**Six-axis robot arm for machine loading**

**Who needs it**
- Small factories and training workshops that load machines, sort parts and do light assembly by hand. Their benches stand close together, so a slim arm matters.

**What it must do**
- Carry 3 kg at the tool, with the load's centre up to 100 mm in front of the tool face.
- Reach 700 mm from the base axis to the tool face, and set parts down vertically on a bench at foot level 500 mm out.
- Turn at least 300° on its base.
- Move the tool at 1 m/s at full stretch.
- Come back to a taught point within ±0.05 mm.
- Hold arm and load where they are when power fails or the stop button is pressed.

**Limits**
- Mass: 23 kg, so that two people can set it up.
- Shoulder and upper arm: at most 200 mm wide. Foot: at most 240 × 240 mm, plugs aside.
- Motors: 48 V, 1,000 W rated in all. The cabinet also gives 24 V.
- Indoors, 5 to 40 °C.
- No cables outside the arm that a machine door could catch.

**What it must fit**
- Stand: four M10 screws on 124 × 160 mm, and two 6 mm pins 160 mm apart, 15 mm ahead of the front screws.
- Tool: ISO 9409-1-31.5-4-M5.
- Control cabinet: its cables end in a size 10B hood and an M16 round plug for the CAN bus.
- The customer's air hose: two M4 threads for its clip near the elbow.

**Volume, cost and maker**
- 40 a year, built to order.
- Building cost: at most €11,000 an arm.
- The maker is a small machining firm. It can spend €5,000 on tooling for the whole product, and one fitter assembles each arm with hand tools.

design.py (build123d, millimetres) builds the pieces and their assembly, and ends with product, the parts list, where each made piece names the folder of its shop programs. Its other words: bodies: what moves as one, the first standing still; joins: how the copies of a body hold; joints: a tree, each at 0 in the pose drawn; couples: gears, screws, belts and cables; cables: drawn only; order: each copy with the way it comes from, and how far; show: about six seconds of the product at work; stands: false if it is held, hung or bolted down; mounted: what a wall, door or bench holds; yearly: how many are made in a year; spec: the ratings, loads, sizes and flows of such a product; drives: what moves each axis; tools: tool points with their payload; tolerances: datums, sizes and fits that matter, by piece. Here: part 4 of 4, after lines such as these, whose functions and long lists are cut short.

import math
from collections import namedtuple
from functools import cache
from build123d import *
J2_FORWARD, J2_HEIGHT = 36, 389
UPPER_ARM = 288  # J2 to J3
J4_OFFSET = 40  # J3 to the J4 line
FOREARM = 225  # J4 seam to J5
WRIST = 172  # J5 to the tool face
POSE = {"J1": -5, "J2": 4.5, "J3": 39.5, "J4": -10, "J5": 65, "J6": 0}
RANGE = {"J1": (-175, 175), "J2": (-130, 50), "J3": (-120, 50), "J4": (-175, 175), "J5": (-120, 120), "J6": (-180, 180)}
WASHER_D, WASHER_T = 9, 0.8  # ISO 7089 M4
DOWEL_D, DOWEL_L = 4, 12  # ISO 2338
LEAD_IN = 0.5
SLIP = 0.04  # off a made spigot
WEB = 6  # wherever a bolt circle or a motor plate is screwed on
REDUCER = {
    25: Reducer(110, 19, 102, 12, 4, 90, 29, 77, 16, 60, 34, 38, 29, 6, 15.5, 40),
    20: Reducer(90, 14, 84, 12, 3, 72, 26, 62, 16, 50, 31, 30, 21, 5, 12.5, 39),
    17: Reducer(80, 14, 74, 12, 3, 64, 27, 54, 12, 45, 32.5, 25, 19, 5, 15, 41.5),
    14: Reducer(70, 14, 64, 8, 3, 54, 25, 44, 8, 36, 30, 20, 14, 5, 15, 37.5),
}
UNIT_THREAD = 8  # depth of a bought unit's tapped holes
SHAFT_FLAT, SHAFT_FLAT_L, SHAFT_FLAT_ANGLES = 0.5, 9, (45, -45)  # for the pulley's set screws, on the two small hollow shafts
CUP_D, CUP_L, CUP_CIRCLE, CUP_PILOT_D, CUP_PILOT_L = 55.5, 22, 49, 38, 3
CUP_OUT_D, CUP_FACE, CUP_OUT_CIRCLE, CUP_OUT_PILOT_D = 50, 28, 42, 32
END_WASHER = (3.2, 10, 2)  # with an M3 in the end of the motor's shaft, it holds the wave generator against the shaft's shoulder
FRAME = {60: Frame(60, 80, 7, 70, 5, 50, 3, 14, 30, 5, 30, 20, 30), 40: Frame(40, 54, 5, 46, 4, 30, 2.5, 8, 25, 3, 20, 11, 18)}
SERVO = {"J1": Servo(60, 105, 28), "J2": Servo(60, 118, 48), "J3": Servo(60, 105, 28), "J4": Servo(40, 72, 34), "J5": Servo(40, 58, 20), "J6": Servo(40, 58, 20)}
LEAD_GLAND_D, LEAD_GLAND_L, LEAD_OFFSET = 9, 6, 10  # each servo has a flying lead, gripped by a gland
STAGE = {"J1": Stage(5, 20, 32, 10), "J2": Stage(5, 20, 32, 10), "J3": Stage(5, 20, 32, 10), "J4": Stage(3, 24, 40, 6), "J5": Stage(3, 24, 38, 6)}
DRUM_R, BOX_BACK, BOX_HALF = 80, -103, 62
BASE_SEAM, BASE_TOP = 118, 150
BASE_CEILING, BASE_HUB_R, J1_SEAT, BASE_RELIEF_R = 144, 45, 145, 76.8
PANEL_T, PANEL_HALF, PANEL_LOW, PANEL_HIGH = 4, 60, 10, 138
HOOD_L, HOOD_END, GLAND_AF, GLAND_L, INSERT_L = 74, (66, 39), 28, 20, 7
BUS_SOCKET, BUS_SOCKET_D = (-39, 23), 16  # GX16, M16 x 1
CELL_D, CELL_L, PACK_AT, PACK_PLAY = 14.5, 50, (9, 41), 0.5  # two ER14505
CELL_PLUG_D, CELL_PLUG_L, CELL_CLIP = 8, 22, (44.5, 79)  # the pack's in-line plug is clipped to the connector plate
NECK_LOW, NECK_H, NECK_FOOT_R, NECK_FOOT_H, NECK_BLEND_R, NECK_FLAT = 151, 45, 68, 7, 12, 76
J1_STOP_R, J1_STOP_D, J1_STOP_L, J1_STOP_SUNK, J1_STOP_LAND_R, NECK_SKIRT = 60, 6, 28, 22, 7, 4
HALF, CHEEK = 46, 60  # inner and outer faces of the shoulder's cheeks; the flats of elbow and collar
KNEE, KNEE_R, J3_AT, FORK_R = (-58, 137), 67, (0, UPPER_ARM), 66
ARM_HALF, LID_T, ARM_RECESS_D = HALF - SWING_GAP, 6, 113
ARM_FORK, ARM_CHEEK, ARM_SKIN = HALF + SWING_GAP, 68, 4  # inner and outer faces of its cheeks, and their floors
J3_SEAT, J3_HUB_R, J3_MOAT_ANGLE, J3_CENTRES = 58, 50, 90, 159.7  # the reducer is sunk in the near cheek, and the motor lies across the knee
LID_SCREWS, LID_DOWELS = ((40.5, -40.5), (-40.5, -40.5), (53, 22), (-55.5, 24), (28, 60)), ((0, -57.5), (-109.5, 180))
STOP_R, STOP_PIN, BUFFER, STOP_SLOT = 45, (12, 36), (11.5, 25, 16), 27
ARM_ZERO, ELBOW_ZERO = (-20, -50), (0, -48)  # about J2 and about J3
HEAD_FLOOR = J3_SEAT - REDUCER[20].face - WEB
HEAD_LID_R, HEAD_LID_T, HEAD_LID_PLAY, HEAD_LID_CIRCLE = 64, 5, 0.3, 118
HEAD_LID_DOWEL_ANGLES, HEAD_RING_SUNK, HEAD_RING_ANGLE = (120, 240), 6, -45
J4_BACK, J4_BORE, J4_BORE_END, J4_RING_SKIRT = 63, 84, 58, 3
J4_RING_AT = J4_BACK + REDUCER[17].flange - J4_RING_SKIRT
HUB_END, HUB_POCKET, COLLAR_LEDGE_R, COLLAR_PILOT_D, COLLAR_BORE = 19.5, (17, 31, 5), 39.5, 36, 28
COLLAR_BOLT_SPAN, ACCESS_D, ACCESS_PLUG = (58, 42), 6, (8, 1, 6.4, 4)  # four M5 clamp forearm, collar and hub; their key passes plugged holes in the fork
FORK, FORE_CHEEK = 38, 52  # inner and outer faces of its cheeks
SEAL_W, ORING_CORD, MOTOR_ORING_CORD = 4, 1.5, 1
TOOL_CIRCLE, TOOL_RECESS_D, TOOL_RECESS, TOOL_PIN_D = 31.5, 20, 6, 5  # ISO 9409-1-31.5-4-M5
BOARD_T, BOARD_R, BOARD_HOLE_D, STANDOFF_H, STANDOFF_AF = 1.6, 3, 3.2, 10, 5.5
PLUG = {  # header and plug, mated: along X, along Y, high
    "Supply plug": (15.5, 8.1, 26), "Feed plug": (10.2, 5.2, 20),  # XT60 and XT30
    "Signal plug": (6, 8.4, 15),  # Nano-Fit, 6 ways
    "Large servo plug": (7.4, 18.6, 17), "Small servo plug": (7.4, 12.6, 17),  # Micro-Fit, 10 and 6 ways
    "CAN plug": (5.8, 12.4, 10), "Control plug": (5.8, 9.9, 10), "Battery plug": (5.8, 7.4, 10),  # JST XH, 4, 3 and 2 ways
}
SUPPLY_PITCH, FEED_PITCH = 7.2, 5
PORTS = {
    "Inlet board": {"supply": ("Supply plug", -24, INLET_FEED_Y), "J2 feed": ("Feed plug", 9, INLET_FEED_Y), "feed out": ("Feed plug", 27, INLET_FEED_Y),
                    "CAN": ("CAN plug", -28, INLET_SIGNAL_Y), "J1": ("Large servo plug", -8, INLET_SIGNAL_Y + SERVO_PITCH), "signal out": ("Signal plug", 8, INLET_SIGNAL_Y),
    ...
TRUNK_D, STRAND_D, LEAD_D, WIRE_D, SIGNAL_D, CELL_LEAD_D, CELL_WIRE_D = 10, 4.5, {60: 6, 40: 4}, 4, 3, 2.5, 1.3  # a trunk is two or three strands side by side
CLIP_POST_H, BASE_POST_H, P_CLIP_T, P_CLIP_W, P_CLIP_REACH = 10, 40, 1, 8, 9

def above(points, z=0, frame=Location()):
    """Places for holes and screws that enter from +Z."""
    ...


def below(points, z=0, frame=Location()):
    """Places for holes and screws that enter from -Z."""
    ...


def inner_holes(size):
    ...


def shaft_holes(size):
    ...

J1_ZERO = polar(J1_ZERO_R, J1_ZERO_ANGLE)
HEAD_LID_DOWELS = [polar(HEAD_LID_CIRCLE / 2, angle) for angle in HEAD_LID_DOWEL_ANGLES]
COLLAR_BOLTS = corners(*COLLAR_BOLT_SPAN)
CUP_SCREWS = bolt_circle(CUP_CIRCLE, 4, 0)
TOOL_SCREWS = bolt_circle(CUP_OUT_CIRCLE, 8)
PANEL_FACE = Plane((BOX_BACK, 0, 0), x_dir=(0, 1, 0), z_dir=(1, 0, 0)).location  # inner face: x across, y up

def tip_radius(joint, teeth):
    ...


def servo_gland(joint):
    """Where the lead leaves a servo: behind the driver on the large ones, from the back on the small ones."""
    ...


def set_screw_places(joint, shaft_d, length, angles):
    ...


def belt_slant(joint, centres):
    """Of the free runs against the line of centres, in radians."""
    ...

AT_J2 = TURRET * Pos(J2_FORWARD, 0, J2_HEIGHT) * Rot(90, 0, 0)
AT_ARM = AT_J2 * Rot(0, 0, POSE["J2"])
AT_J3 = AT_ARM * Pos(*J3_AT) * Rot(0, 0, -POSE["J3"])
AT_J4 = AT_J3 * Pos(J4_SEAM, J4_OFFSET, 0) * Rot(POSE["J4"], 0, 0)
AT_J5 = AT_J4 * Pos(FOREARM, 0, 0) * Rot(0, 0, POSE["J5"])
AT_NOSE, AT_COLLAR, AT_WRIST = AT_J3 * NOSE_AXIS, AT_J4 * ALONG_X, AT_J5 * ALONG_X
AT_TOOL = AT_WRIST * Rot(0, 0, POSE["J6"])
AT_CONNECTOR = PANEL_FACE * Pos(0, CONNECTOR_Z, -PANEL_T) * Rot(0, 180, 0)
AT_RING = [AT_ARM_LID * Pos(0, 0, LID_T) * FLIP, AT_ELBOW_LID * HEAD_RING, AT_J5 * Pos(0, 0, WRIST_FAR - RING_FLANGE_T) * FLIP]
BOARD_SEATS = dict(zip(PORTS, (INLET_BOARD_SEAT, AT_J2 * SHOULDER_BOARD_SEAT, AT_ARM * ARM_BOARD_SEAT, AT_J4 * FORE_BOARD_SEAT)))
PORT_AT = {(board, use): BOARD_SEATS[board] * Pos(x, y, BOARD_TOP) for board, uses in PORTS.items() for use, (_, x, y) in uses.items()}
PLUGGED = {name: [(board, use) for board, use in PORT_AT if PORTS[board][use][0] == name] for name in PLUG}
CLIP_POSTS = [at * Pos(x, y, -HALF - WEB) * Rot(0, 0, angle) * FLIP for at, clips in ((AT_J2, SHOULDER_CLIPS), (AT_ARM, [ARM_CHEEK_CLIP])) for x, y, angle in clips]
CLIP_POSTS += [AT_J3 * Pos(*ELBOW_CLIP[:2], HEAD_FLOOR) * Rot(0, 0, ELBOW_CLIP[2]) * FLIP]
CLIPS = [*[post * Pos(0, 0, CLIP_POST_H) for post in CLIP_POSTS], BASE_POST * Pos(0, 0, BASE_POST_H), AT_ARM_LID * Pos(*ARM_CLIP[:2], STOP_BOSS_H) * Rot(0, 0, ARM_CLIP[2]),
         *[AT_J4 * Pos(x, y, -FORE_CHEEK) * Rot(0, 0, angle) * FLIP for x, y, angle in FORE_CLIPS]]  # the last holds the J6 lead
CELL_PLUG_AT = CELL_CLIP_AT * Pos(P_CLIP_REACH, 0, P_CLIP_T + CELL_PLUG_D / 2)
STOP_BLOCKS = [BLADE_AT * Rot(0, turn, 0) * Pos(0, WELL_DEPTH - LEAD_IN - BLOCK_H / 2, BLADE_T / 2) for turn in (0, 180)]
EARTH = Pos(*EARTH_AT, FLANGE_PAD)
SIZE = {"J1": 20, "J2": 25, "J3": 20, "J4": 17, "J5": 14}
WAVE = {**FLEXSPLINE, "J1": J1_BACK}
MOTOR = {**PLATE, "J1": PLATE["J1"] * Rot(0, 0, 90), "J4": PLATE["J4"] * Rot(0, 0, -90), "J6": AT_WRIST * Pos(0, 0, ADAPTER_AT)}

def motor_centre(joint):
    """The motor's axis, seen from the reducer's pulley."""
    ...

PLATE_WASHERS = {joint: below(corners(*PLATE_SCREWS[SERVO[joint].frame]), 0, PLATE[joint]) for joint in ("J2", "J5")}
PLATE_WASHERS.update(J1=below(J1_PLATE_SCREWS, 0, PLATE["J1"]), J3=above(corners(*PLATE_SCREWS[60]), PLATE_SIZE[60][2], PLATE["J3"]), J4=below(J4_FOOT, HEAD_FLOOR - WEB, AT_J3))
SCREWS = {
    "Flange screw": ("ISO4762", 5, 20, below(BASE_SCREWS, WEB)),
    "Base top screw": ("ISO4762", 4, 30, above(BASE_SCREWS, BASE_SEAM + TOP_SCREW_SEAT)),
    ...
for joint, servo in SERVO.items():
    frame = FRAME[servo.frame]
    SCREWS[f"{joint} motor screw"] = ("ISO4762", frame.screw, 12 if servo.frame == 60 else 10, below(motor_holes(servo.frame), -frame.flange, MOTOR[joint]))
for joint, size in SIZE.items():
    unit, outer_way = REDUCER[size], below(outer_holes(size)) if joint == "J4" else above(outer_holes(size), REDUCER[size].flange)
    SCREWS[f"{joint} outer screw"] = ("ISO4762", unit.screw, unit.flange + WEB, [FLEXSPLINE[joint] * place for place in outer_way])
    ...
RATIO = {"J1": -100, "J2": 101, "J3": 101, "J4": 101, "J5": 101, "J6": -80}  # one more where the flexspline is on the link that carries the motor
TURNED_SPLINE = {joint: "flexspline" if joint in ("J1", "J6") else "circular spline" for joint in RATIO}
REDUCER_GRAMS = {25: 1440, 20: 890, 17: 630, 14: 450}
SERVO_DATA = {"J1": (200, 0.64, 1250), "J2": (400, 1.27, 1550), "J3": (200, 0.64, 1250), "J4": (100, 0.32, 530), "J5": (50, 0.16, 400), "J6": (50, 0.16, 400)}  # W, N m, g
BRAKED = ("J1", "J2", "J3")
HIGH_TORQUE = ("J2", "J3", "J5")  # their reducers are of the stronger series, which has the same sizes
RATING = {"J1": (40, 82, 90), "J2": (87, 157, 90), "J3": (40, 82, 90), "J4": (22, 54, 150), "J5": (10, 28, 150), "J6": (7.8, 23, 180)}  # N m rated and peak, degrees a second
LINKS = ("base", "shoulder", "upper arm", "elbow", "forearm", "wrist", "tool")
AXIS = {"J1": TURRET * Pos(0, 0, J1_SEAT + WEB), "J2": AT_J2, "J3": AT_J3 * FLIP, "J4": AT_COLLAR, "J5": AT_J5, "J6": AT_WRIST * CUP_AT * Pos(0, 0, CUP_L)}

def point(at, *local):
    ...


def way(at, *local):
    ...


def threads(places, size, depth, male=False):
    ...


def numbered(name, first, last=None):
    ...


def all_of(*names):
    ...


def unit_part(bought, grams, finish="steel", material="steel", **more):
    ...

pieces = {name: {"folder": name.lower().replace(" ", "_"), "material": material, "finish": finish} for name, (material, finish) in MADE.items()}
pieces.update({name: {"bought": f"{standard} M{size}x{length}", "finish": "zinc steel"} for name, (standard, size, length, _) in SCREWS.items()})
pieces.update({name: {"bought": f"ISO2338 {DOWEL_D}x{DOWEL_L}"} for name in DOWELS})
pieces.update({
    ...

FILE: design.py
    "Bus connector": unit_part("GX16 round socket with plug, 4 poles, for the CAN bus", 30, "nickel", "zinc",
                               threads=[{"male": True, "d": BUS_SOCKET_D, "pitch": 1, "from": [0, 0, 0], "to": [0, 0, -INSERT_L]}]),
    "Bearing inner ring": {"bought": "BEARING 6805"},
    "Bearing outer ring": {"bought": "BEARING 6805"},
    "Circlip": unit_part("circlip DIN 471 25 x 1.2", 2, "blackened steel", "spring steel", flexible=True),
    "Access plug": unit_part(f"push-in rubber blanking plug for a hole of {ACCESS_D} mm", 0.2, "grey rubber", "rubber EPDM"),
    "End washer": unit_part("shaft end washer {} x {} x {}".format(*END_WASHER), 1.1),
    "J1 stop pin": unit_part(f"hardened dowel pin ISO 8734 {J1_STOP_D} m6 x {J1_STOP_L}", 6.2, material="bearing steel 100Cr6"),
    "Stop pin": unit_part("hardened dowel pin ISO 8734 {} m6 x {}".format(*STOP_PIN), 32, material="bearing steel 100Cr6"),
    "Stop buffer": unit_part(f"polyurethane hollow spring {BUFFER[0]} x {BUFFER[1]}, {BUFFER[2]} long, 90 Shore A, stretched onto its pin", 7.5, "yellow rubber", "TPU"),
    "Nose seal": unit_part("lip seal G 50 x 58 x 4, NBR", 4, "black rubber", "rubber NBR"),
    "J6 O-ring": {"bought": f"ORING {CUP_PILOT_D}x{ORING_CORD}", "material": "rubber NBR"},
    "J6 motor O-ring": {"bought": f"ORING {FRAME[40].pilot_d}x{MOTOR_ORING_CORD}", "material": "rubber NBR"},
    "Tool O-ring": {"bought": f"ORING {CUP_OUT_PILOT_D}x{ORING_CORD}", "material": "rubber NBR"},
    **{name: unit_part(f"hexagon standoff M3 x {height}, male and female", height / 5, "brass", "brass", threads=threads([Location()], 3, WEB, male=True) + threads([Pos(0, 0, height)], 3, WEB))
       for name, height in (("Standoff", STANDOFF_H), ("Clip post", CLIP_POST_H), ("Base post", BASE_POST_H))},
    "Supply plug": unit_part("XT60 header with keyed plug, 2 ways, 30 A and 60 A peak", 7, "yellow plastic", "PA6"),
    "Feed plug": unit_part("XT30 header XT30UPB with keyed plug, 2 ways, 15 A and 30 A peak", 2, "yellow plastic", "PA6"),
    "Signal plug": unit_part("Nano-Fit header 105310-1106 with keyed plug, 6 ways 6.5 A", 1.5, "black plastic", "PA6"),
    "Large servo plug": unit_part("Micro-Fit header 43045-1012 with keyed plug, 10 ways 8.5 A", 3.5, "black plastic", "PA6"),
    "Small servo plug": unit_part("Micro-Fit header 43045-0612 with keyed plug, 6 ways 8.5 A", 2.5, "black plastic", "PA6"),
    "CAN plug": unit_part("JST XH header B4B-XH-A with keyed plug, 4 ways 3 A", 1, "white plastic", "PA6"),
    "Control plug": unit_part("JST XH header B3B-XH-A with keyed plug, 3 ways 3 A", 0.8, "white plastic", "PA6"),
    "Battery plug": unit_part("JST XH header B2B-XH-A with keyed plug, 2 ways 3 A", 0.6, "white plastic", "PA6"),
    "Cell plug": unit_part("round in-line socket with keyed plug, 2 ways 3 A", 2, "black plastic", "PA6"),
    "Earth lug": unit_part("toothed ring terminal M4 for 4 mm2, earth", 1, "tin", "copper"),
    "Trunk clip": unit_part(f"P-clip for a bundle of {TRUNK_D} mm", 0.7, "black plastic", "PA6"),
    "Lead clip": unit_part(f"P-clip for a cable of {LEAD_D[40]} mm", 0.4, "black plastic", "PA6"),
    "Cell clip": unit_part(f"P-clip of {CELL_PLUG_D} mm", 0.6, "black plastic", "PA6"),
    "Plate washer": {"bought": "ISO7089 M4"},
    "Cell clip washer": {"bought": "ISO7089 M3"},
})
for joint, (watts, torque, grams) in SERVO_DATA.items():
    brake = " and 24 V spring brake 1.5 N m on two wires of its own" if joint in BRAKED else " and shaft seal" if joint == "J6" else ""
    servo = f"integrated servo motor {SERVO[joint].frame} frame, 48 V {watts} W {torque} N m at 3000 rpm, 5000 rpm at most, with flying lead, CAN driver, multi-turn absolute encoder{brake}"
    pieces[f"{joint} servo"] = unit_part(servo, 0.8 * grams, "black paint", "aluminium")
    pieces[f"{joint} rotor"] = unit_part(servo, 0.2 * grams, threads=threads([Pos(0, 0, FRAME[40].shaft)], 3, UNIT_THREAD) if joint == "J6" else [])
for joint, size in SIZE.items():
    unit, grams, stage, shaft_d, bolted = REDUCER[size], REDUCER_GRAMS[size], STAGE[joint], FRAME[SERVO[joint].frame].shaft_d, size >= 20
    reducer = f"strain wave reducer size {size}, 100:1, {'high-torque ' * (joint in HIGH_TORQUE)}sealed hollow-shaft unit with crossed roller bearing"
    pulley = lambda teeth: f"timing pulley HTD {stage.pitch}M, {teeth} teeth, for a {stage.width} mm belt"
    set_holes = lambda teeth, angles, bore_d: threads(set_screw_places(joint, 0, tip_radius(joint, teeth), angles), 4, tip_radius(joint, teeth) - bore_d / 2)
    pieces[f"{joint} flexspline"] = unit_part(reducer, 0.47 * grams)
    pieces[f"{joint} circular spline"] = unit_part(reducer, 0.37 * grams, threads=threads(above(inner_holes(size), unit.face), unit.screw, UNIT_THREAD))
    pieces[f"{joint} wave generator"] = unit_part(reducer, 0.16 * grams, threads=threads(below(shaft_holes(size), -unit.back) + above(shaft_holes(size), unit.front), 3, UNIT_THREAD) if bolted else [])
    pieces[f"{joint} input pulley"] = unit_part(f"{pulley(stage.input_teeth)}, no flanges, bore {unit.shaft_d}", 45 if bolted else 17, "aluminium", "aluminium",
                                                threads=[] if bolted else set_holes(stage.input_teeth, SHAFT_FLAT_ANGLES, unit.shaft_d))
    pieces[f"{joint} motor pulley"] = unit_part(f"{pulley(stage.motor_teeth)}, two flanges, bore {shaft_d} with keyway", 20 if bolted else 9, "aluminium", "aluminium", threads=set_holes(stage.motor_teeth, [90], shaft_d))
    centres = motor_centre(joint).length
    slant = belt_slant(joint, centres)
    length = stage.pitch * round((stage.input_teeth + stage.motor_teeth) / 2 + (stage.input_teeth - stage.motor_teeth) * slant / math.pi + 2 * centres * math.cos(slant) / stage.pitch)
    pieces[f"{joint} belt"] = unit_part(f"toothed belt HTD {length}-{stage.pitch}M-{stage.width}, {stage.pitch} mm pitch", length * stage.width * stage.pitch / 1300, "black rubber", "rubber CR")
CUP = "strain wave reducer size 14, 80:1, cup unit with crossed roller bearing"
pieces["J6 circular spline"] = unit_part(CUP, 150, threads=threads(below(CUP_SCREWS), 3, UNIT_THREAD))
pieces["J6 flexspline"] = unit_part(CUP, 150, threads=threads(above(TOOL_SCREWS, CUP_FACE), 3, UNIT_THREAD - LEAD_IN))
pieces["J6 wave generator"] = unit_part(CUP, 35)

WASHERS = {"J1": (1, 4), "J2": (5, 8), "J3": (9, 12), "J4": (13, 14), "J5": (15, 18)}
MOTOR_PLATE = {"J1": "J1 motor plate-1", "J2": "Large motor plate-1", "J3": "Large motor plate-2", "J4": "J4 motor plate-1", "J5": "Small motor plate-1"}
CLIP_NUMBERS = {"base": (5,), "shoulder": (1, 2), "upper arm": (6, 3), "elbow": (4,), "forearm": (7, 8)}


def plugs(board):
    return [f"{name}-{k}" for name, found in PLUGGED.items() for k, (host, _) in enumerate(found, 1) if host == board]


def clip_parts(k):
    post = [f"Clip post-{k}"] if k <= len(CLIP_POSTS) else ["Base post-1"] * (k in CLIP_NUMBERS["base"])
    return [*post, f"Trunk clip-{k}" if k < len(CLIPS) else "Lead clip-1", f"Clip screw-{k}"]


def clip_set(link):
    return [copy for k in CLIP_NUMBERS[link] for copy in clip_parts(k)]


def four_of(name, board):
    k = list(PORTS).index(board)
    return numbered(name, 4 * k + 1, 4 * k + 4)


def board_set(board):
    return all_of(board) + plugs(board) + four_of("Standoff", board) + four_of("Board screw", board)


def motor_set(joint):
    return all_of(MOTOR_PLATE[joint], f"{joint} servo", f"{joint} motor screw", f"{joint} plate screw", f"{joint} belt") + numbered("Plate washer", *WASHERS[joint])


def flexspline_set(joint):
    return all_of(f"{joint} flexspline", f"{joint} outer screw")


def circular_set(joint):
    return all_of(f"{joint} circular spline", f"{joint} inner screw")


def ring_set(k):
    return [f"Support ring-{k}", f"Bearing inner ring-{k}", f"Circlip-{k}", f"Cable liner-{k}"]


ACCESS_PLUGS = numbered("Access plug", 1, len(COLLAR_BOLTS))
bodies = {
    "base": all_of("Base housing"),  # with all that no other link lists
    "shoulder": all_of("Neck", "Shoulder housing", "Shoulder cheek", "Shoulder belt cover", "Shoulder cable cover", "Cable tube-1", "J1 stop pin", "Neck screw", "Neck dowel", "Shoulder dowel",
                       "Shoulder cheek screw", "Shoulder near screw", "Shoulder far screw", "Bearing outer ring-1") + flexspline_set("J1") + flexspline_set("J2") + motor_set("J2") + board_set("Shoulder board") + clip_set("shoulder"),
    "upper arm": all_of("Upper arm", "Upper arm lid", "Upper arm cheek", "Upper arm belt cover", "Upper arm cable cover", "Lid screw", "Lid dowel", "Arm ring screw", "Arm dowel",
                        "Arm cheek screw", "Arm near screw", "Arm far screw", "Stop pin-1", "Stop buffer-1", "Bearing outer ring-2")
                 + ring_set(1) + circular_set("J2") + flexspline_set("J3") + motor_set("J3") + board_set("Upper arm board") + clip_set("upper arm"),
    "elbow": all_of("Elbow housing", "Elbow lid", "J4 ring", "Elbow dowel", "Elbow lid screw", "Elbow ring screw", "Elbow cross screw", "J4 flange screw", "Stop pin-2", "Stop buffer-2")
             + ring_set(2) + circular_set("J3") + flexspline_set("J4") + motor_set("J4") + clip_set("elbow"),
    "forearm": all_of("Forearm body", "Forearm cheek", "Forearm cover-1", "Forearm cover-2", "J4 hub", "J4 collar", "Cable tube-2", "Collar bolt", "Collar cross screw", "Forearm dowel",
                      "Forearm cheek screw", "Forearm near screw", "Forearm far screw", "Bearing outer ring-3") + ACCESS_PLUGS
               + circular_set("J4") + flexspline_set("J5") + motor_set("J5") + board_set("Forearm board") + clip_set("forearm"),
    "wrist": all_of("Wrist body", "J6 adapter", "Nose sleeve", "Nose seal", "J6 O-ring-1", "J6 motor O-ring-1", "J6 circular spline", "J6 servo", "J6 motor screw", "J6 reducer screw", "Adapter screw", "Nose screw",
                    "Wrist ring screw") + ring_set(3) + circular_set("J5"),
    "tool": all_of("Tool flange", "J6 flexspline", "Tool O-ring-1", "Tool flange screw"),
    "J6 motor": all_of("J6 rotor", "J6 wave generator", "End washer", "J6 shaft screw"),
}
# J1, J2 and J3 have buffered stops just past their ranges, and the wrist tube meets the forearm just past that of J5.
# The controller alone limits J4 and J6, and keeps the forearm off base and shoulder.
# The three wrist axes have no brake: without power the friction of their reducers is all that holds them.
joints, couples = [], []
for (joint, (low, high)), parent, child in zip(RANGE.items(), LINKS, LINKS[1:]):
    axis, motor = way(AXIS[joint]), f"{joint} motor"
    joints.append({"name": joint, "type": "hinge", "on": parent, "moves": child, "at": point(AXIS[joint]), "axis": axis, "range": [low - POSE[joint], high - POSE[joint]]})
    joints.append({"name": motor, "type": "hinge", "on": parent, "moves": motor, "at": point(MOTOR[joint]), "axis": axis})
    fast = f"{joint} input" if joint in SIZE else motor
    couples.append({"follows": fast, "drive": joint, "ratio": RATIO[joint], "between": all_of(f"{joint} wave generator", f"{joint} {TURNED_SPLINE[joint]}"), "unit": True})
    if joint in SIZE:
        bodies[motor] = all_of(f"{joint} rotor", f"{joint} motor pulley", f"{joint} set screw")
        bodies[fast] = all_of(f"{joint} wave generator", f"{joint} input pulley", f"{joint} pulley screw")
        joints.append({"name": fast, "type": "hinge", "on": parent, "moves": fast, "at": point(WAVE[joint], 0, 0, WEB), "axis": axis})
        couples.append({"follows": motor, "drive": fast, "between": all_of(f"{joint} motor pulley", f"{joint} input pulley"), "belt": f"{joint} belt-1"})

DOWELLED = {"Flange dowel": "Base flange-1", "Base top dowel": "Base housing-1", "Neck dowel": "Neck-1", "Shoulder dowel": "Shoulder housing-1", "Lid dowel": "Upper arm-1",
            "Arm dowel": "Upper arm lid-1", "Elbow dowel": "Elbow housing-1", "Forearm dowel": "Forearm body-1"}
# The lip seal is sold oversize for its bore, and is drawn at its fitted size
joins = [[pin, host, "press"] for name, host in DOWELLED.items() for pin in all_of(name)]
joins += [["J1 stop pin-1", "Neck-1", "press"], ["Nose seal-1", "Nose sleeve-1", "press"], ["Cell plug-1", "Cell clip-1", "clamp"]]
joins += [[plug, "Forearm body-1", "press"] for plug in ACCESS_PLUGS]
joins += [[tube, host, how] for tube, host in (("Cable tube-1", "Neck-1"), ("Cable tube-2", "J4 hub-1")) for how in ("press", "snap")]
for k, lid in enumerate(("Upper arm lid-1", "Elbow lid-1"), 1):
    joins += [[f"Stop pin-{k}", lid, "press"], [f"Stop buffer-{k}", f"Stop pin-{k}", "press"]]
    joins += [[f"J1 stop block-{k}", host, "glue"] for host in ("J1 stop blade-1", "Base top-1")]
for k in (1, 2, 3):  # the outer rings slide in their cheeks: they are the floating side of each joint
    joins += [[f"Bearing inner ring-{k}", f"Support ring-{k}", "press"], [f"Circlip-{k}", f"Support ring-{k}", "snap"], *[[f"Cable liner-{k}", f"Support ring-{k}", how] for how in ("press", "snap")]]
joins += [[plug, f"{board}-1", "solder"] for board in PORTS for plug in plugs(board)]


# ---- Order of assembly ----
def put(names, at=None, toward=1, travel=60):
    """One step: the copies come along the Z of that place, from above (1) or from below (-1)."""
    step = {"put": names if isinstance(names, list) else [names] if names.startswith("@") else all_of(names)}
    return {**step, "from": way(at, 0, 0, toward), "travel": travel} if at is not None else step


def drive_in(*names):
    """Screws go in along their own axes, those of one direction in one step."""
    steps = {}
    for name in names:
        for copy, at in zip(all_of(name), SCREWS[name][3]):
            steps.setdefault((name, *(round(v, 3) + 0.0 for v in way(at))), put([], at, travel=SCREWS[name][2] + 30))["put"].append(copy)
    return list(steps.values())


def group(name, *steps):
    return {"group": name, "steps": list(steps)}


def reducer_parts(joint):
    return all_of(f"{joint} flexspline", f"{joint} circular spline", f"{joint} wave generator")


def motor_steps(joint, at, toward, travel):
    """Motor, plate and pulley are built aside, set in, and screwed down before the belt goes on."""
    washers = numbered("Plate washer", *WASHERS[joint])
    return [group(f"{joint} motor unit", put(MOTOR_PLATE[joint]), put(all_of(f"{joint} servo", f"{joint} rotor"), MOTOR[joint], -1), *drive_in(f"{joint} motor screw"),
                  put(f"{joint} motor pulley", MOTOR[joint]), *drive_in(f"{joint} set screw")),
            put(f"@{joint} motor unit", at, toward, travel), put(washers, PLATE_WASHERS[joint][0], travel=120), *drive_in(f"{joint} plate screw"),
            {"put": all_of(f"{joint} belt"), "in_place": "wound"}]  # an endless belt: it is laid on the slack motor's pulley, slid onto the other and tensioned in the slots


def board_steps(board):
    at = BOARD_SEATS[board]
    return [put(four_of("Standoff", board), at, travel=100), group(f"{board} unit", put(board), put(plugs(board), at)),
            put(f"@{board} unit", at, travel=100), put(four_of("Board screw", board), at, travel=100)]


def clip_steps(link, which=slice(None)):
    return [put([copy], CLIPS[k - 1], travel=80) for k in CLIP_NUMBERS[link][which] for copy in clip_parts(k)]


def ring_steps(k, toward):
    at = AT_RING[k - 1]
    return [group(f"ring {k}", put(f"Support ring-{k}"), put(f"Cable liner-{k}", at)), put(f"@ring {k}", at, toward)]


def bearing_steps(k):
    return [put([f"Bearing inner ring-{k}", f"Bearing outer ring-{k}"], AT_RING[k - 1]), put(f"Circlip-{k}", AT_RING[k - 1])]


# Every screw is set with medium thread locker. The cables are not among the steps
# Each strand comes finished and tested, and its plug passes every tube and liner on its way. It is drawn through before the joint is closed.
# The leads in the base are long enough to be plugged in while the flange lies beside it, and the J6 lead is drawn through the wrist as its motor goes in.
UP = Location()
BOLT_WAY = [[55 * v for v in way(AT_COLLAR)], [-100 * v for v in way(AT_J4)]]  # laid into the open forearm, and driven through the fork
CLIP_WAY = [[-15 * v for v in way(AT_J3, 0, 1, 0)], [-80 * v for v in way(AT_J3)]]  # its loop is pushed under the ledge of the elbow's opening
order = [
    put("Base housing"), put("Base top dowel", UP), put("Base top", UP), *drive_in("Base top screw"),
    group("J1 stop", put("J1 stop blade"), *[put(f"J1 stop block-{k}", at) for k, at in enumerate(STOP_BLOCKS, 1)]), put("@J1 stop", UP),
    group("turret", put("Neck"), put("J1 stop pin", UP, -1), put("Cable tube-1", UP, travel=100), put("Neck dowel", UP), put("Shoulder housing", UP), *drive_in("Neck screw"),
          put(reducer_parts("J1"), UP, -1, 100), *drive_in("J1 outer screw")),
    put("@turret", UP), *drive_in("J1 inner screw"), put("J1 input pulley", UP, -1, 130), *drive_in("J1 pulley screw"), *motor_steps("J1", UP, -1, 140),
    group("panel", put("Connector plate"), put(all_of("Connector base", "Connector hood", "Connector lever", "Connector gland"), AT_CONNECTOR), *drive_in("Connector screw"),
          put("Bus connector", AT_CONNECTOR), put("Battery pack", PANEL_FACE), put("Battery strap", PANEL_FACE), *drive_in("Strap screw"),
          put("Cell clip", PANEL_FACE), put("Cell plug", CELL_PLUG_AT * Rot(90, 0, 0)), put("Cell clip washer", PANEL_FACE), *drive_in("Cell clip screw")),
    put("@panel", AT_CONNECTOR), *drive_in("Panel screw"),
    group("foot", put("Base flange"), put("Flange dowel", UP), *board_steps("Inlet board"), put("Earth lug", UP), *drive_in("Earth screw"), *clip_steps("base")),
    put("@foot", UP, -1, 80), *drive_in("Flange screw"),
    put(reducer_parts("J2"), AT_J2, -1, 120), *drive_in("J2 outer screw"), put("J2 input pulley", AT_J2), *drive_in("J2 pulley screw"), *motor_steps("J2", AT_J2, -1, 130), *board_steps("Shoulder board"),
    put("Upper arm", AT_J2, -1, 100), *drive_in("J2 inner screw"),
    put(reducer_parts("J3"), AT_ARM, -1, 120), *drive_in("J3 outer screw"), put("J3 input pulley", AT_ARM), *drive_in("J3 pulley screw"), *motor_steps("J3", AT_ARM, 1, 130), *board_steps("Upper arm board"),
    group("elbow", put("Elbow housing"), put("Elbow dowel", AT_J3, -1),
          group("J4 unit", put("J4 ring"), put(reducer_parts("J4"), AT_NOSE, -1), *drive_in("J4 outer screw"), put("J4 input pulley", AT_NOSE, -1), *drive_in("J4 pulley screw")),
          put("@J4 unit", AT_NOSE, travel=80), *drive_in("Elbow cross screw", "J4 flange screw")),
    put("@elbow", AT_J3, -1, 100), *drive_in("J3 inner screw"), *motor_steps("J4", AT_J3, -1, 100),
    put("Clip post-4", AT_J3, -1, 80), {"put": ["Trunk clip-4"], "path": CLIP_WAY}, put("Clip screw-4", AT_J3, -1, 80),
    group("hub", put("J4 hub"), put("Cable tube-2", AT_NOSE, travel=100)), put("@hub", AT_NOSE, travel=100), *drive_in("J4 inner screw"),
    group("head lid", put("Elbow lid"), put("Stop pin-2", AT_J3, -1), *ring_steps(2, 1), *drive_in("Elbow ring screw"), put("Stop buffer-2", AT_J3, -1), *bearing_steps(2)),
    put("@head lid", AT_J3, -1), *drive_in("Elbow lid screw"), put("Lid dowel", AT_ARM, -1),
    group("lid", put("Upper arm lid"), put("Arm dowel", AT_ARM, -1), put("Stop pin-1", AT_ARM, -1), put("Stop buffer-1", AT_ARM, -1),
          *ring_steps(1, -1), *drive_in("Arm ring screw"), *bearing_steps(1), *clip_steps("upper arm", slice(1))),
    put("@lid", AT_ARM, -1), *drive_in("Lid screw"),
    put("Shoulder dowel", AT_J2, -1), put("Shoulder cheek", AT_J2, -1), *drive_in("Shoulder cheek screw"), *clip_steps("shoulder"),
    put("Upper arm cheek", AT_ARM, -1), *drive_in("Arm cheek screw"), *clip_steps("upper arm", slice(1, 2)),
    put("J4 collar", AT_COLLAR), *drive_in("Collar cross screw"), put("Forearm body", AT_COLLAR), {"put": all_of("Collar bolt"), "path": BOLT_WAY}, put(ACCESS_PLUGS, AT_COLLAR, travel=20),
    group("J5 unit", put(reducer_parts("J5")), put("J5 input pulley", AT_J4), *drive_in("J5 pulley screw")),
    put("@J5 unit", AT_J4, -1, 110), *drive_in("J5 outer screw"), *motor_steps("J5", AT_J4, -1, 110), *board_steps("Forearm board"),
    group("wrist", put("Wrist body"),
          group("J6 unit", put("J6 adapter"), put("J6 O-ring-1", AT_WRIST), put(reducer_parts("J6"), AT_WRIST), *drive_in("J6 reducer screw"),
                put("J6 motor O-ring-1", AT_WRIST, -1), put(all_of("J6 servo", "J6 rotor"), AT_WRIST, -1), *drive_in("J6 motor screw"), put("End washer", AT_WRIST), *drive_in("J6 shaft screw")),
          put("@J6 unit", AT_WRIST, travel=90), *drive_in("Adapter screw"), put("Nose sleeve", AT_WRIST), *drive_in("Nose screw"), put("Nose seal", AT_WRIST),
          put("Tool O-ring-1", AT_WRIST), put("Tool flange", AT_WRIST), *drive_in("Tool flange screw")),
    put("@wrist", AT_J4, -1, 90), *drive_in("J5 inner screw"), *ring_steps(3, 1), *drive_in("Wrist ring screw"), *bearing_steps(3),
    put("Forearm dowel", AT_J4, -1), put("Forearm cheek", AT_J4, -1), *drive_in("Forearm cheek screw"), *clip_steps("forearm"),
    put("Shoulder belt cover", AT_J2), put("Shoulder cable cover", AT_J2, -1), *drive_in("Shoulder near screw", "Shoulder far screw"),
    put("Upper arm belt cover", AT_ARM), put("Upper arm cable cover", AT_ARM, -1), *drive_in("Arm near screw", "Arm far screw"),
    put("Forearm cover-1", AT_J4), put("Forearm cover-2", AT_J4, -1), *drive_in("Forearm near screw", "Forearm far screw"),
]

# ---- Harness ----
FRAMES = dict(zip(LINKS, (UP, AT_J2, AT_ARM, AT_J3, AT_J4, AT_J5)))
EASY_BEND = 10  # radius in cable diameters, wherever there is room for it


def on(link, *spots):
    """Corners of a cable's way, in the coordinates of that link."""
    return [(link, (FRAMES[link] * Pos(*spot)).position) for spot in spots]


def along(link, at, *heights):
    """Corners on the Z of a place."""
    return [(link, (at * Pos(0, 0, z)).position) for z in heights]


def from_plug(board, use, reach, pole=0):
    height = PLUG[PORTS[board][use][0]][2]
    return along(BOARD_LINK[board], PORT_AT[board, use] * Pos(pole, 0), height, height + reach)


def from_servo(joint, link, reach):
    return along(link, MOTOR[joint] * servo_gland(joint), 0, -reach)


def in_clip(link, k, before, after, cable_d=TRUNK_D):
    """A straight run through a P-clip, between two places along it."""
    grip = math.copysign(P_CLIP_W / 2, after)
    return along(link, CLIPS[CLIP_NUMBERS[link][k] - 1] * Pos(P_CLIP_REACH, 0, P_CLIP_T + cable_d / 2) * Rot(-90, 0, 0), before, -grip, grip, after)


def side_by_side(count, start, *stretches):
    """The ways of the strands of a trunk about its middle; the first begins so many degrees round from level."""
    way_on = [corner for stretch in stretches for corner in stretch]
    headings = [(b - a).normalized() for (_, a), (_, b) in zip(way_on, way_on[1:])]
    level = headings[0].cross(Vector(0, 0, 1)).normalized() * (STRAND_D / 2 / math.sin(math.pi / count) + 0.1)
    strands = []
    for k in range(count):
        aside, strand = level.rotate(Axis((0, 0, 0), headings[0]), start + 360 * k / count), []
        for (link, corner), into, out in zip(way_on, headings[:1] + headings, headings + headings[-1:]):
            mitre = aside.dot(out) / (1 + into.dot(out))
            strand.append((link, corner + aside - into * mitre))
            aside -= (into + out) * mitre
        strands.append(strand)
    return strands


def cable(diameter, finish, *stretches):
    """Straight runs between the corners, and at each the widest arc that its two runs leave room for."""
    links, spots = zip(*[corner for stretch in stretches for corner in stretch])
    runs = [b - a for a, b in zip(spots, spots[1:])]
    turns = [0, *[math.radians(into.get_angle(out)) for into, out in zip(runs, runs[1:])], 0]
    room = [run.length / max(math.tan(a / 2) + math.tan(b / 2), 1e-6) for run, a, b in zip(runs, turns, turns[1:])]
    through = [(links[0], spots[0], runs[0])]
    for k, turn in enumerate(turns[1:-1], 1):
        radius, into, out = min(room[k - 1], room[k], EASY_BEND * diameter), runs[k - 1].normalized(), runs[k].normalized()
        inward = (out - into * into.dot(out)).normalized() if turn > 0.01 else Vector()
        start, steps = spots[k] - into * radius * math.tan(turn / 2), max(1, math.ceil(turn / 0.6))
        for angle in (step * turn / steps for step in range(steps + 1)):
            spot = start + (into * math.sin(angle) + inward * (1 - math.cos(angle))) * radius
            if min((spot - through[-1][1]).length, (spot - spots[-1]).length) > 1.5:
                through.append((links[k], spot, into * math.cos(angle) + inward * math.sin(angle)))
    through.append((links[-1], spots[-1], runs[-1]))
    return {"d": diameter, "finish": finish, "through": [[link, [round(v, 2) for v in spot], [round(v, 4) for v in heading.normalized()]] for link, spot, heading in through]}


def trunk(strands, source, target, *plugged):
    """For each strand: its plug on the first board and how far it rises there, and the same on the second."""
    return [cable(STRAND_D, "violet rubber" if "signal" in out else "black rubber", from_plug(source, out, rise), strand, from_plug(target, into, fall)[::-1])
            for strand, (out, rise, into, fall) in zip(strands, plugged)]


def servo_lead(joint, board, rise, between, reach, link=None):
    return cable(LEAD_D[SERVO[joint].frame], "orange rubber", from_plug(board, joint, rise), between, from_servo(joint, link or BOARD_LINK[board], reach)[::-1])


def panel_wire(diameter, finish, start, aisle, *ending):
    """From the 10B insert past the J1 motor, where it hangs in a bight."""
    y, z = start
    return cable(diameter, finish, on("base", (INSERT_X, y, z), (AISLE_X, y, z), (AISLE_X, aisle, z), (BIGHT_X[0], aisle, z), (BIGHT_X[0], aisle, BIGHT_Z), (BIGHT_X[1], aisle, BIGHT_Z)), *ending)


BOARD_LINK = dict(zip(PORTS, ("base", "shoulder", "upper arm", "forearm")))
INSERT_X = BOX_BACK - PANEL_T + INSERT_L
AISLE_X, BIGHT_X, BIGHT_Z = INSERT_X + 13.5, (-59, -31), 22
COVER_RUN, LOOP_R, J3_LOOP_R = -HALF - WEB - CLIP_POST_H - P_CLIP_T - TRUNK_D / 2, 44, 40
J1_TRUNK = side_by_side(
    3, 60, on("base", (19, 36, 57), (32, 39, 56)), in_clip("base", 0, -48, 48), on("base", (-12, -56, 76), (-12, 52, 84), (62, 52, 90), (62, 0, 88), (0, 0, 86)),
    on("shoulder", (-J2_FORWARD, -199, 0), (-J2_FORWARD, -171.5, 0)), in_clip("shoulder", 0, -27, 22), on("shoulder", (14, -169, -49), (15, -166, -32)))
J2_TRUNK = side_by_side(
    2, 90, on("shoulder", (9, -125, -30), (11, -125, COVER_RUN)), in_clip("shoulder", 1, 24, -18),
    on("shoulder", (LOOP_R, -22, COVER_RUN), (LOOP_R, LOOP_R, COVER_RUN), (-LOOP_R, LOOP_R, -71), (-LOOP_R - 8, 0, -75), (0, 0, -75)),
    on("upper arm", (0, 0, -18)), in_clip("upper arm", 0, 22, -9))
J3_SIGNAL, J3_FEED, J4_LEAD = side_by_side(
    3, 20, on("upper arm", (-14, 116, -33), (-24, 128, COVER_RUN)), in_clip("upper arm", 1, 27, -14),
    on("upper arm", (12, UPPER_ARM - 52, -75), (J3_LOOP_R, UPPER_ARM - 22, -76), (J3_LOOP_R, UPPER_ARM + J3_LOOP_R, -76), (-J3_LOOP_R, UPPER_ARM + J3_LOOP_R, -73),
       (-J3_LOOP_R - 6, UPPER_ARM, -79), (*J3_AT, -79)),
    on("elbow", (0, 0, -58), (0, 0, -43), (0, 0, -26)))
J4_TRUNK = side_by_side(
    2, 300, on("elbow", (12, 34, -25)), in_clip("elbow", 0, 24, -38), on("elbow", (-52, 22, -6), (0, J4_OFFSET, 0)),
    on("forearm", (30, 0, 0), (76, 0, 0), (76, -17, -57), (176, -17, -57)), in_clip("forearm", 0, -52, 40), on("forearm", (80, 24, -34)))

# Rails, each from the controller's cabinet (220 V in) and fused there, through the 10B connector unless said otherwise:
#   48 V for the six drivers, 24.5 A at the rated 1,000 W and 34 A when all give their peak torque at speed: three poles of 16 A each way, red and black wires of 4 mm2, XT60.
#     The inlet board fuses J1 (7 A), the J2 feed (15 A; peak 10 A) and the upper arm feed (15 A; rated 10 A, peak 18 A). Each feed is a twisted pair of 1.5 mm2 between XT30 plugs.
#     The upper arm board fuses J3 (7 A), J4 (5 A) and the forearm feed (7 A); the forearm board J5 and J6 (3 A each). Servo leads have 1 mm2 on the 60 frames, 0.5 mm2 on the 40 frames.
#     A shunt regulator and its braking resistor stand in the cabinet, on the arm's side of the contactors, and hold the rail under 54 V.
#   24 V, 1.05 A, for the three brakes alone: two poles of their own in the blue control cable, the signal strands and the leads of J1, J2 and J3, straight to the coils.
#     The cabinet's safety relay (stop button, door and enabling switch, two channels) opens both poles as it opens the 48 V, so the brakes close whatever the drivers do.
#   24 V, 2 A, for the drivers' logic and the encoders: the third core of the control cable, a fuse of 3 A on the inlet board, one core of each signal strand and lead.
#   3.6 V, under 1 mA, from the battery pack through a fuse, a resistor and a diode: keeps the count of the six multi-turn encoders; one core of each signal strand and lead.
#     The pack and its in-line plug come out with the connector plate, and are changed with the 24 V on.
#   CAN from the GX16 socket: a twisted pair in each signal strand and lead, with its terminator on the forearm board. Earth: green wire to the lug on the base flange.
# Each servo holds its own driver and encoder, and one lead reaches each: J1 from the inlet board; J2 from the shoulder board; J3 and J4 from the upper arm board; J5 and J6 from the forearm board.
# A trunk is loose strands of torsion cable, clipped on both sides of each joint with a loop between. Free length and greatest twist:
#   J1 545 mm, 320 degrees a metre; J2 355 mm, 250; J3, with the J4 lead, 400 mm, 210; J4 485 mm, 360; J5, the J6 lead from its clip to the servo's gland, 355 mm, 340.
cables = [
    panel_wire(WIRE_D, "red plastic", (-9, 86), -37, on("base", (BIGHT_X[1], -37, 62)), from_plug("Inlet board", "supply", 16.4, SUPPLY_PITCH / 2)[::-1]),
    panel_wire(WIRE_D, "black plastic", (-15, 79), -43, on("base", (BIGHT_X[1], -43, 62)), from_plug("Inlet board", "supply", 16.4, -SUPPLY_PITCH / 2)[::-1]),
    panel_wire(WIRE_D, "blue plastic", (-19, 72), -47, on("base", (-5, -58, 24), (28, -52, 46), (27, 0, 45)), from_plug("Inlet board", "control", 14)[::-1]),
    cable(WIRE_D, "green plastic", on("base", (INSERT_X, -17, 65), (AISLE_X, -17, 65), (AISLE_X, -43, 65), (-60, -53.5, 62), (-36, -54, 62), (0, -68, 68), (0, -68, 38), (-36, -53.5, 40), (-60, -53.5, 40), (-78, -45, 38)),
          along("base", EARTH * Pos(-WASHER_D - 3, 0, WIRE_D / 2 + 0.5) * Rot(0, -90, 0), 24, 0)),
    cable(SIGNAL_D, "violet plastic", on("base", (INSERT_X, *BUS_SOCKET), (-82, *BUS_SOCKET), (-82, BUS_SOCKET[0], 4.7), (-70, 10, 4.7), (-30, 10, 4.7), (-24, -40, 4.7), (-21, -46, 40)), from_plug("Inlet board", "CAN", 12)[::-1]),  # on the floor under the J1 motor
    *[cable(CELL_WIRE_D, finish, on("base", *[(BOX_BACK + CELL_D / 2 + aside, 16, z) for z in (PACK_AT[1] + CELL_D, 99)]),
            along("base", Pos(aside, 0, 0) * CELL_PLUG_AT * Rot(90, 0, 0), CELL_PLUG_L / 2 + 9, CELL_PLUG_L / 2)) for finish, aside in (("red plastic", 1), ("black plastic", -1))],
    cable(CELL_LEAD_D, "red plastic", along("base", CELL_PLUG_AT * Rot(90, 0, 0), -CELL_PLUG_L / 2, -CELL_PLUG_L / 2 - 7),
          on("base", (-82, 43, 56), (-80, 44, 20), (-62, 52, 20), (-44, 54, 56), (-34, 58, 98), (-14, 66, 98), (-4, 64, 26), (22, 58, 40)), from_plug("Inlet board", "battery", 12)[::-1]),
    *trunk(J1_TRUNK, "Inlet board", "Shoulder board", ("J2 feed", 15, "J2 feed", 20), ("feed out", 16, "feed in", 20), ("signal out", 17, "signal in", 24)),
    *trunk(J2_TRUNK, "Shoulder board", "Upper arm board", ("feed out", 15, "feed in", 19), ("signal out", 20, "signal in", 25)),
    *trunk([up + on_through for up, on_through in zip((J3_FEED, J3_SIGNAL), J4_TRUNK)], "Upper arm board", "Forearm board", ("feed out", 22, "feed in", 15), ("signal out", 18, "signal in", 20)),
    servo_lead("J1", "Inlet board", 27, on("base", (-11, 37, 63.6), (-11, 37, 22)), 34),
    servo_lead("J2", "Shoulder board", 25, on("shoulder", (-16, -134, -30), (-14, -94, -44)), 28),
    servo_lead("J3", "Upper arm board", 26, on("upper arm", (-75, 92, -22), (-110, 122, -22), (-86, 194, -26)), 22),
    servo_lead("J4", "Upper arm board", 19, J4_LEAD + on("elbow", (-62, 4, -28)), 18, "elbow"),
    servo_lead("J5", "Forearm board", 55, [], 14),
    servo_lead("J6", "Forearm board", 15, in_clip("forearm", 1, -42, 60, LEAD_D[40])
               + on("forearm", (FOREARM + 30, -30, -55), (FOREARM + 30, 30, -55), (FOREARM - 38, 30, -57), (FOREARM - 38, 0, -62), (FOREARM, 0, -62))
               + on("wrist", (0, 0, -LEAD_OFFSET)), 26, "wrist"),
]


# ---- Sizes that are held closer than the general tolerance ----
def fit(x, y, z, **band):
    return {"at": [x, y, z], "size": "H7", **band}


# A dowel hole and a slot place each lid. The far cheeks are centred by their bearings and then screwed down, so no fork depends on its dowel for being in line.
ZONE, ARM_ZONE, ZERO_ZONE = 0.035, 0.04, 0.1
CLOCK_ZONE = 0.12  # the dowel at the knee enters a slot, and only clocks the lid

FITS = {
    "Base top": [fit(0, 0, J1_SEAT - BASE_SEAM - WEB / 2), fit(*J1_ZERO, BASE_TOP - BASE_SEAM - WEB / 2, position=ZERO_ZONE)],
    "Neck": [fit(*J1_ZERO, NECK_H - WEB, position=ZERO_ZONE)],
    "Shoulder housing": [fit(0, 0, HALF + WEB / 2)],
    "Elbow housing": [fit(0, 0, HEAD_FLOOR + WEB / 2, position=ZONE), fit(J4_RING_AT + WEB, J4_OFFSET + J4_BORE / 2, 0),
                      *[fit(x, y, HEAD_LID_T - HALF + WEB / 2, position=ZONE) for x, y in HEAD_LID_DOWELS]],
    "Elbow lid": [fit(*HEAD_LID_DOWELS[0], HEAD_LID_T / 2, position=ZONE), fit(0, 0, HEAD_RING_SUNK + WEB / 2, position=ZONE), fit(*ELBOW_ZERO, HEAD_LID_T / 2, position=ZERO_ZONE)],
    "J4 ring": [fit(0, (J4_BORE - SLIP) / 2, WEB, size="h7")],
    "J4 hub": [fit(0, (J4_BORE - SLIP) / 2, HUB_END - WEB, size="h7")],
    "J4 collar": [fit(0, J4_BORE / 2, HUB_END - WEB)],
    "Forearm body": [fit(FOREARM, 0, FORK + WEB / 2)],
    "Shoulder cheek": [fit(0, 0, -HALF - WEB)],
    "Upper arm cheek": [fit(*J3_AT, -ARM_FORK - WEB)],
    "Forearm cheek": [fit(FOREARM, 0, -FORK - WEB)],
    "Upper arm": [*[fit(x, y, LID_T - ARM_HALF + DOWEL_L / 4, position=zone) for (x, y), zone in zip(LID_DOWELS, (ARM_ZONE, CLOCK_ZONE))],
                  fit(0, 0, HALF - REDUCER[25].face - WEB / 2, position=ARM_ZONE), fit(*J3_AT, J3_SEAT + WEB / 2)],
    "Upper arm lid": [fit(*LID_DOWELS[0], LID_T / 2, position=ZONE), fit(0, 0, LID_T / 2, position=ZONE), fit(*ARM_ZERO, LID_T / 2, position=ZERO_ZONE)],
    "Tool flange": [fit(0, 0, WRIST - TOOL_RECESS / 2), fit(0, TOOL_CIRCLE / 2, WRIST - TOOL_RECESS / 2, position=0.05)],
}
tolerances = {name: {"general": "ISO 2768-mK", "features": features} for name, features in FITS.items()}

product = {
    "name": "Six-axis industrial robot arm, 3 kg",
    "yearly": 40,
    "pieces": pieces,
    "bodies": bodies,
    "joins": joins,
    "joints": joints,
    "couples": couples,
    "drives": [{"joint": joint, "by": all_of(f"{joint} servo", f"{joint} rotor"), "rated": rated, "peak": peak, "speed": speed, "brake": joint in BRAKED} for joint, (rated, peak, speed) in RATING.items()],
    "tools": [{"on": "Tool flange-1", "at": point(AT_TOOL, 0, 0, WRIST), "payload_kg": 3}],
    "cables": cables,
    "tolerances": tolerances,
    "order": order,
    "show": [{"move": {"J1": -60, "J2": -55, "J3": -55, "J4": 10, "J5": -120}, "seconds": 1.4},
             {"move": {"J2": -70, "J3": -60, "J5": -110, "J6": 90}, "seconds": 0.8},
             {"move": {"J1": 30, "J2": -5, "J3": -70, "J4": 100, "J5": -20, "J6": 0}, "seconds": 1.4},
             {"move": {"J1": 120, "J2": -70, "J3": -60, "J4": 10, "J5": -110, "J6": -100}, "seconds": 1.4},
             {"move": {joint: 0 for joint in RANGE}, "seconds": 1.5}],
    "stands": False,
    "mounted": ["Base flange-1"],
    "spec": {"grams": 23000, "volts": 48, "watts": 1000, "celsius": [5, 40], "mates": [["Tool flange-1", f"PCD {TOOL_CIRCLE}"]]},
}
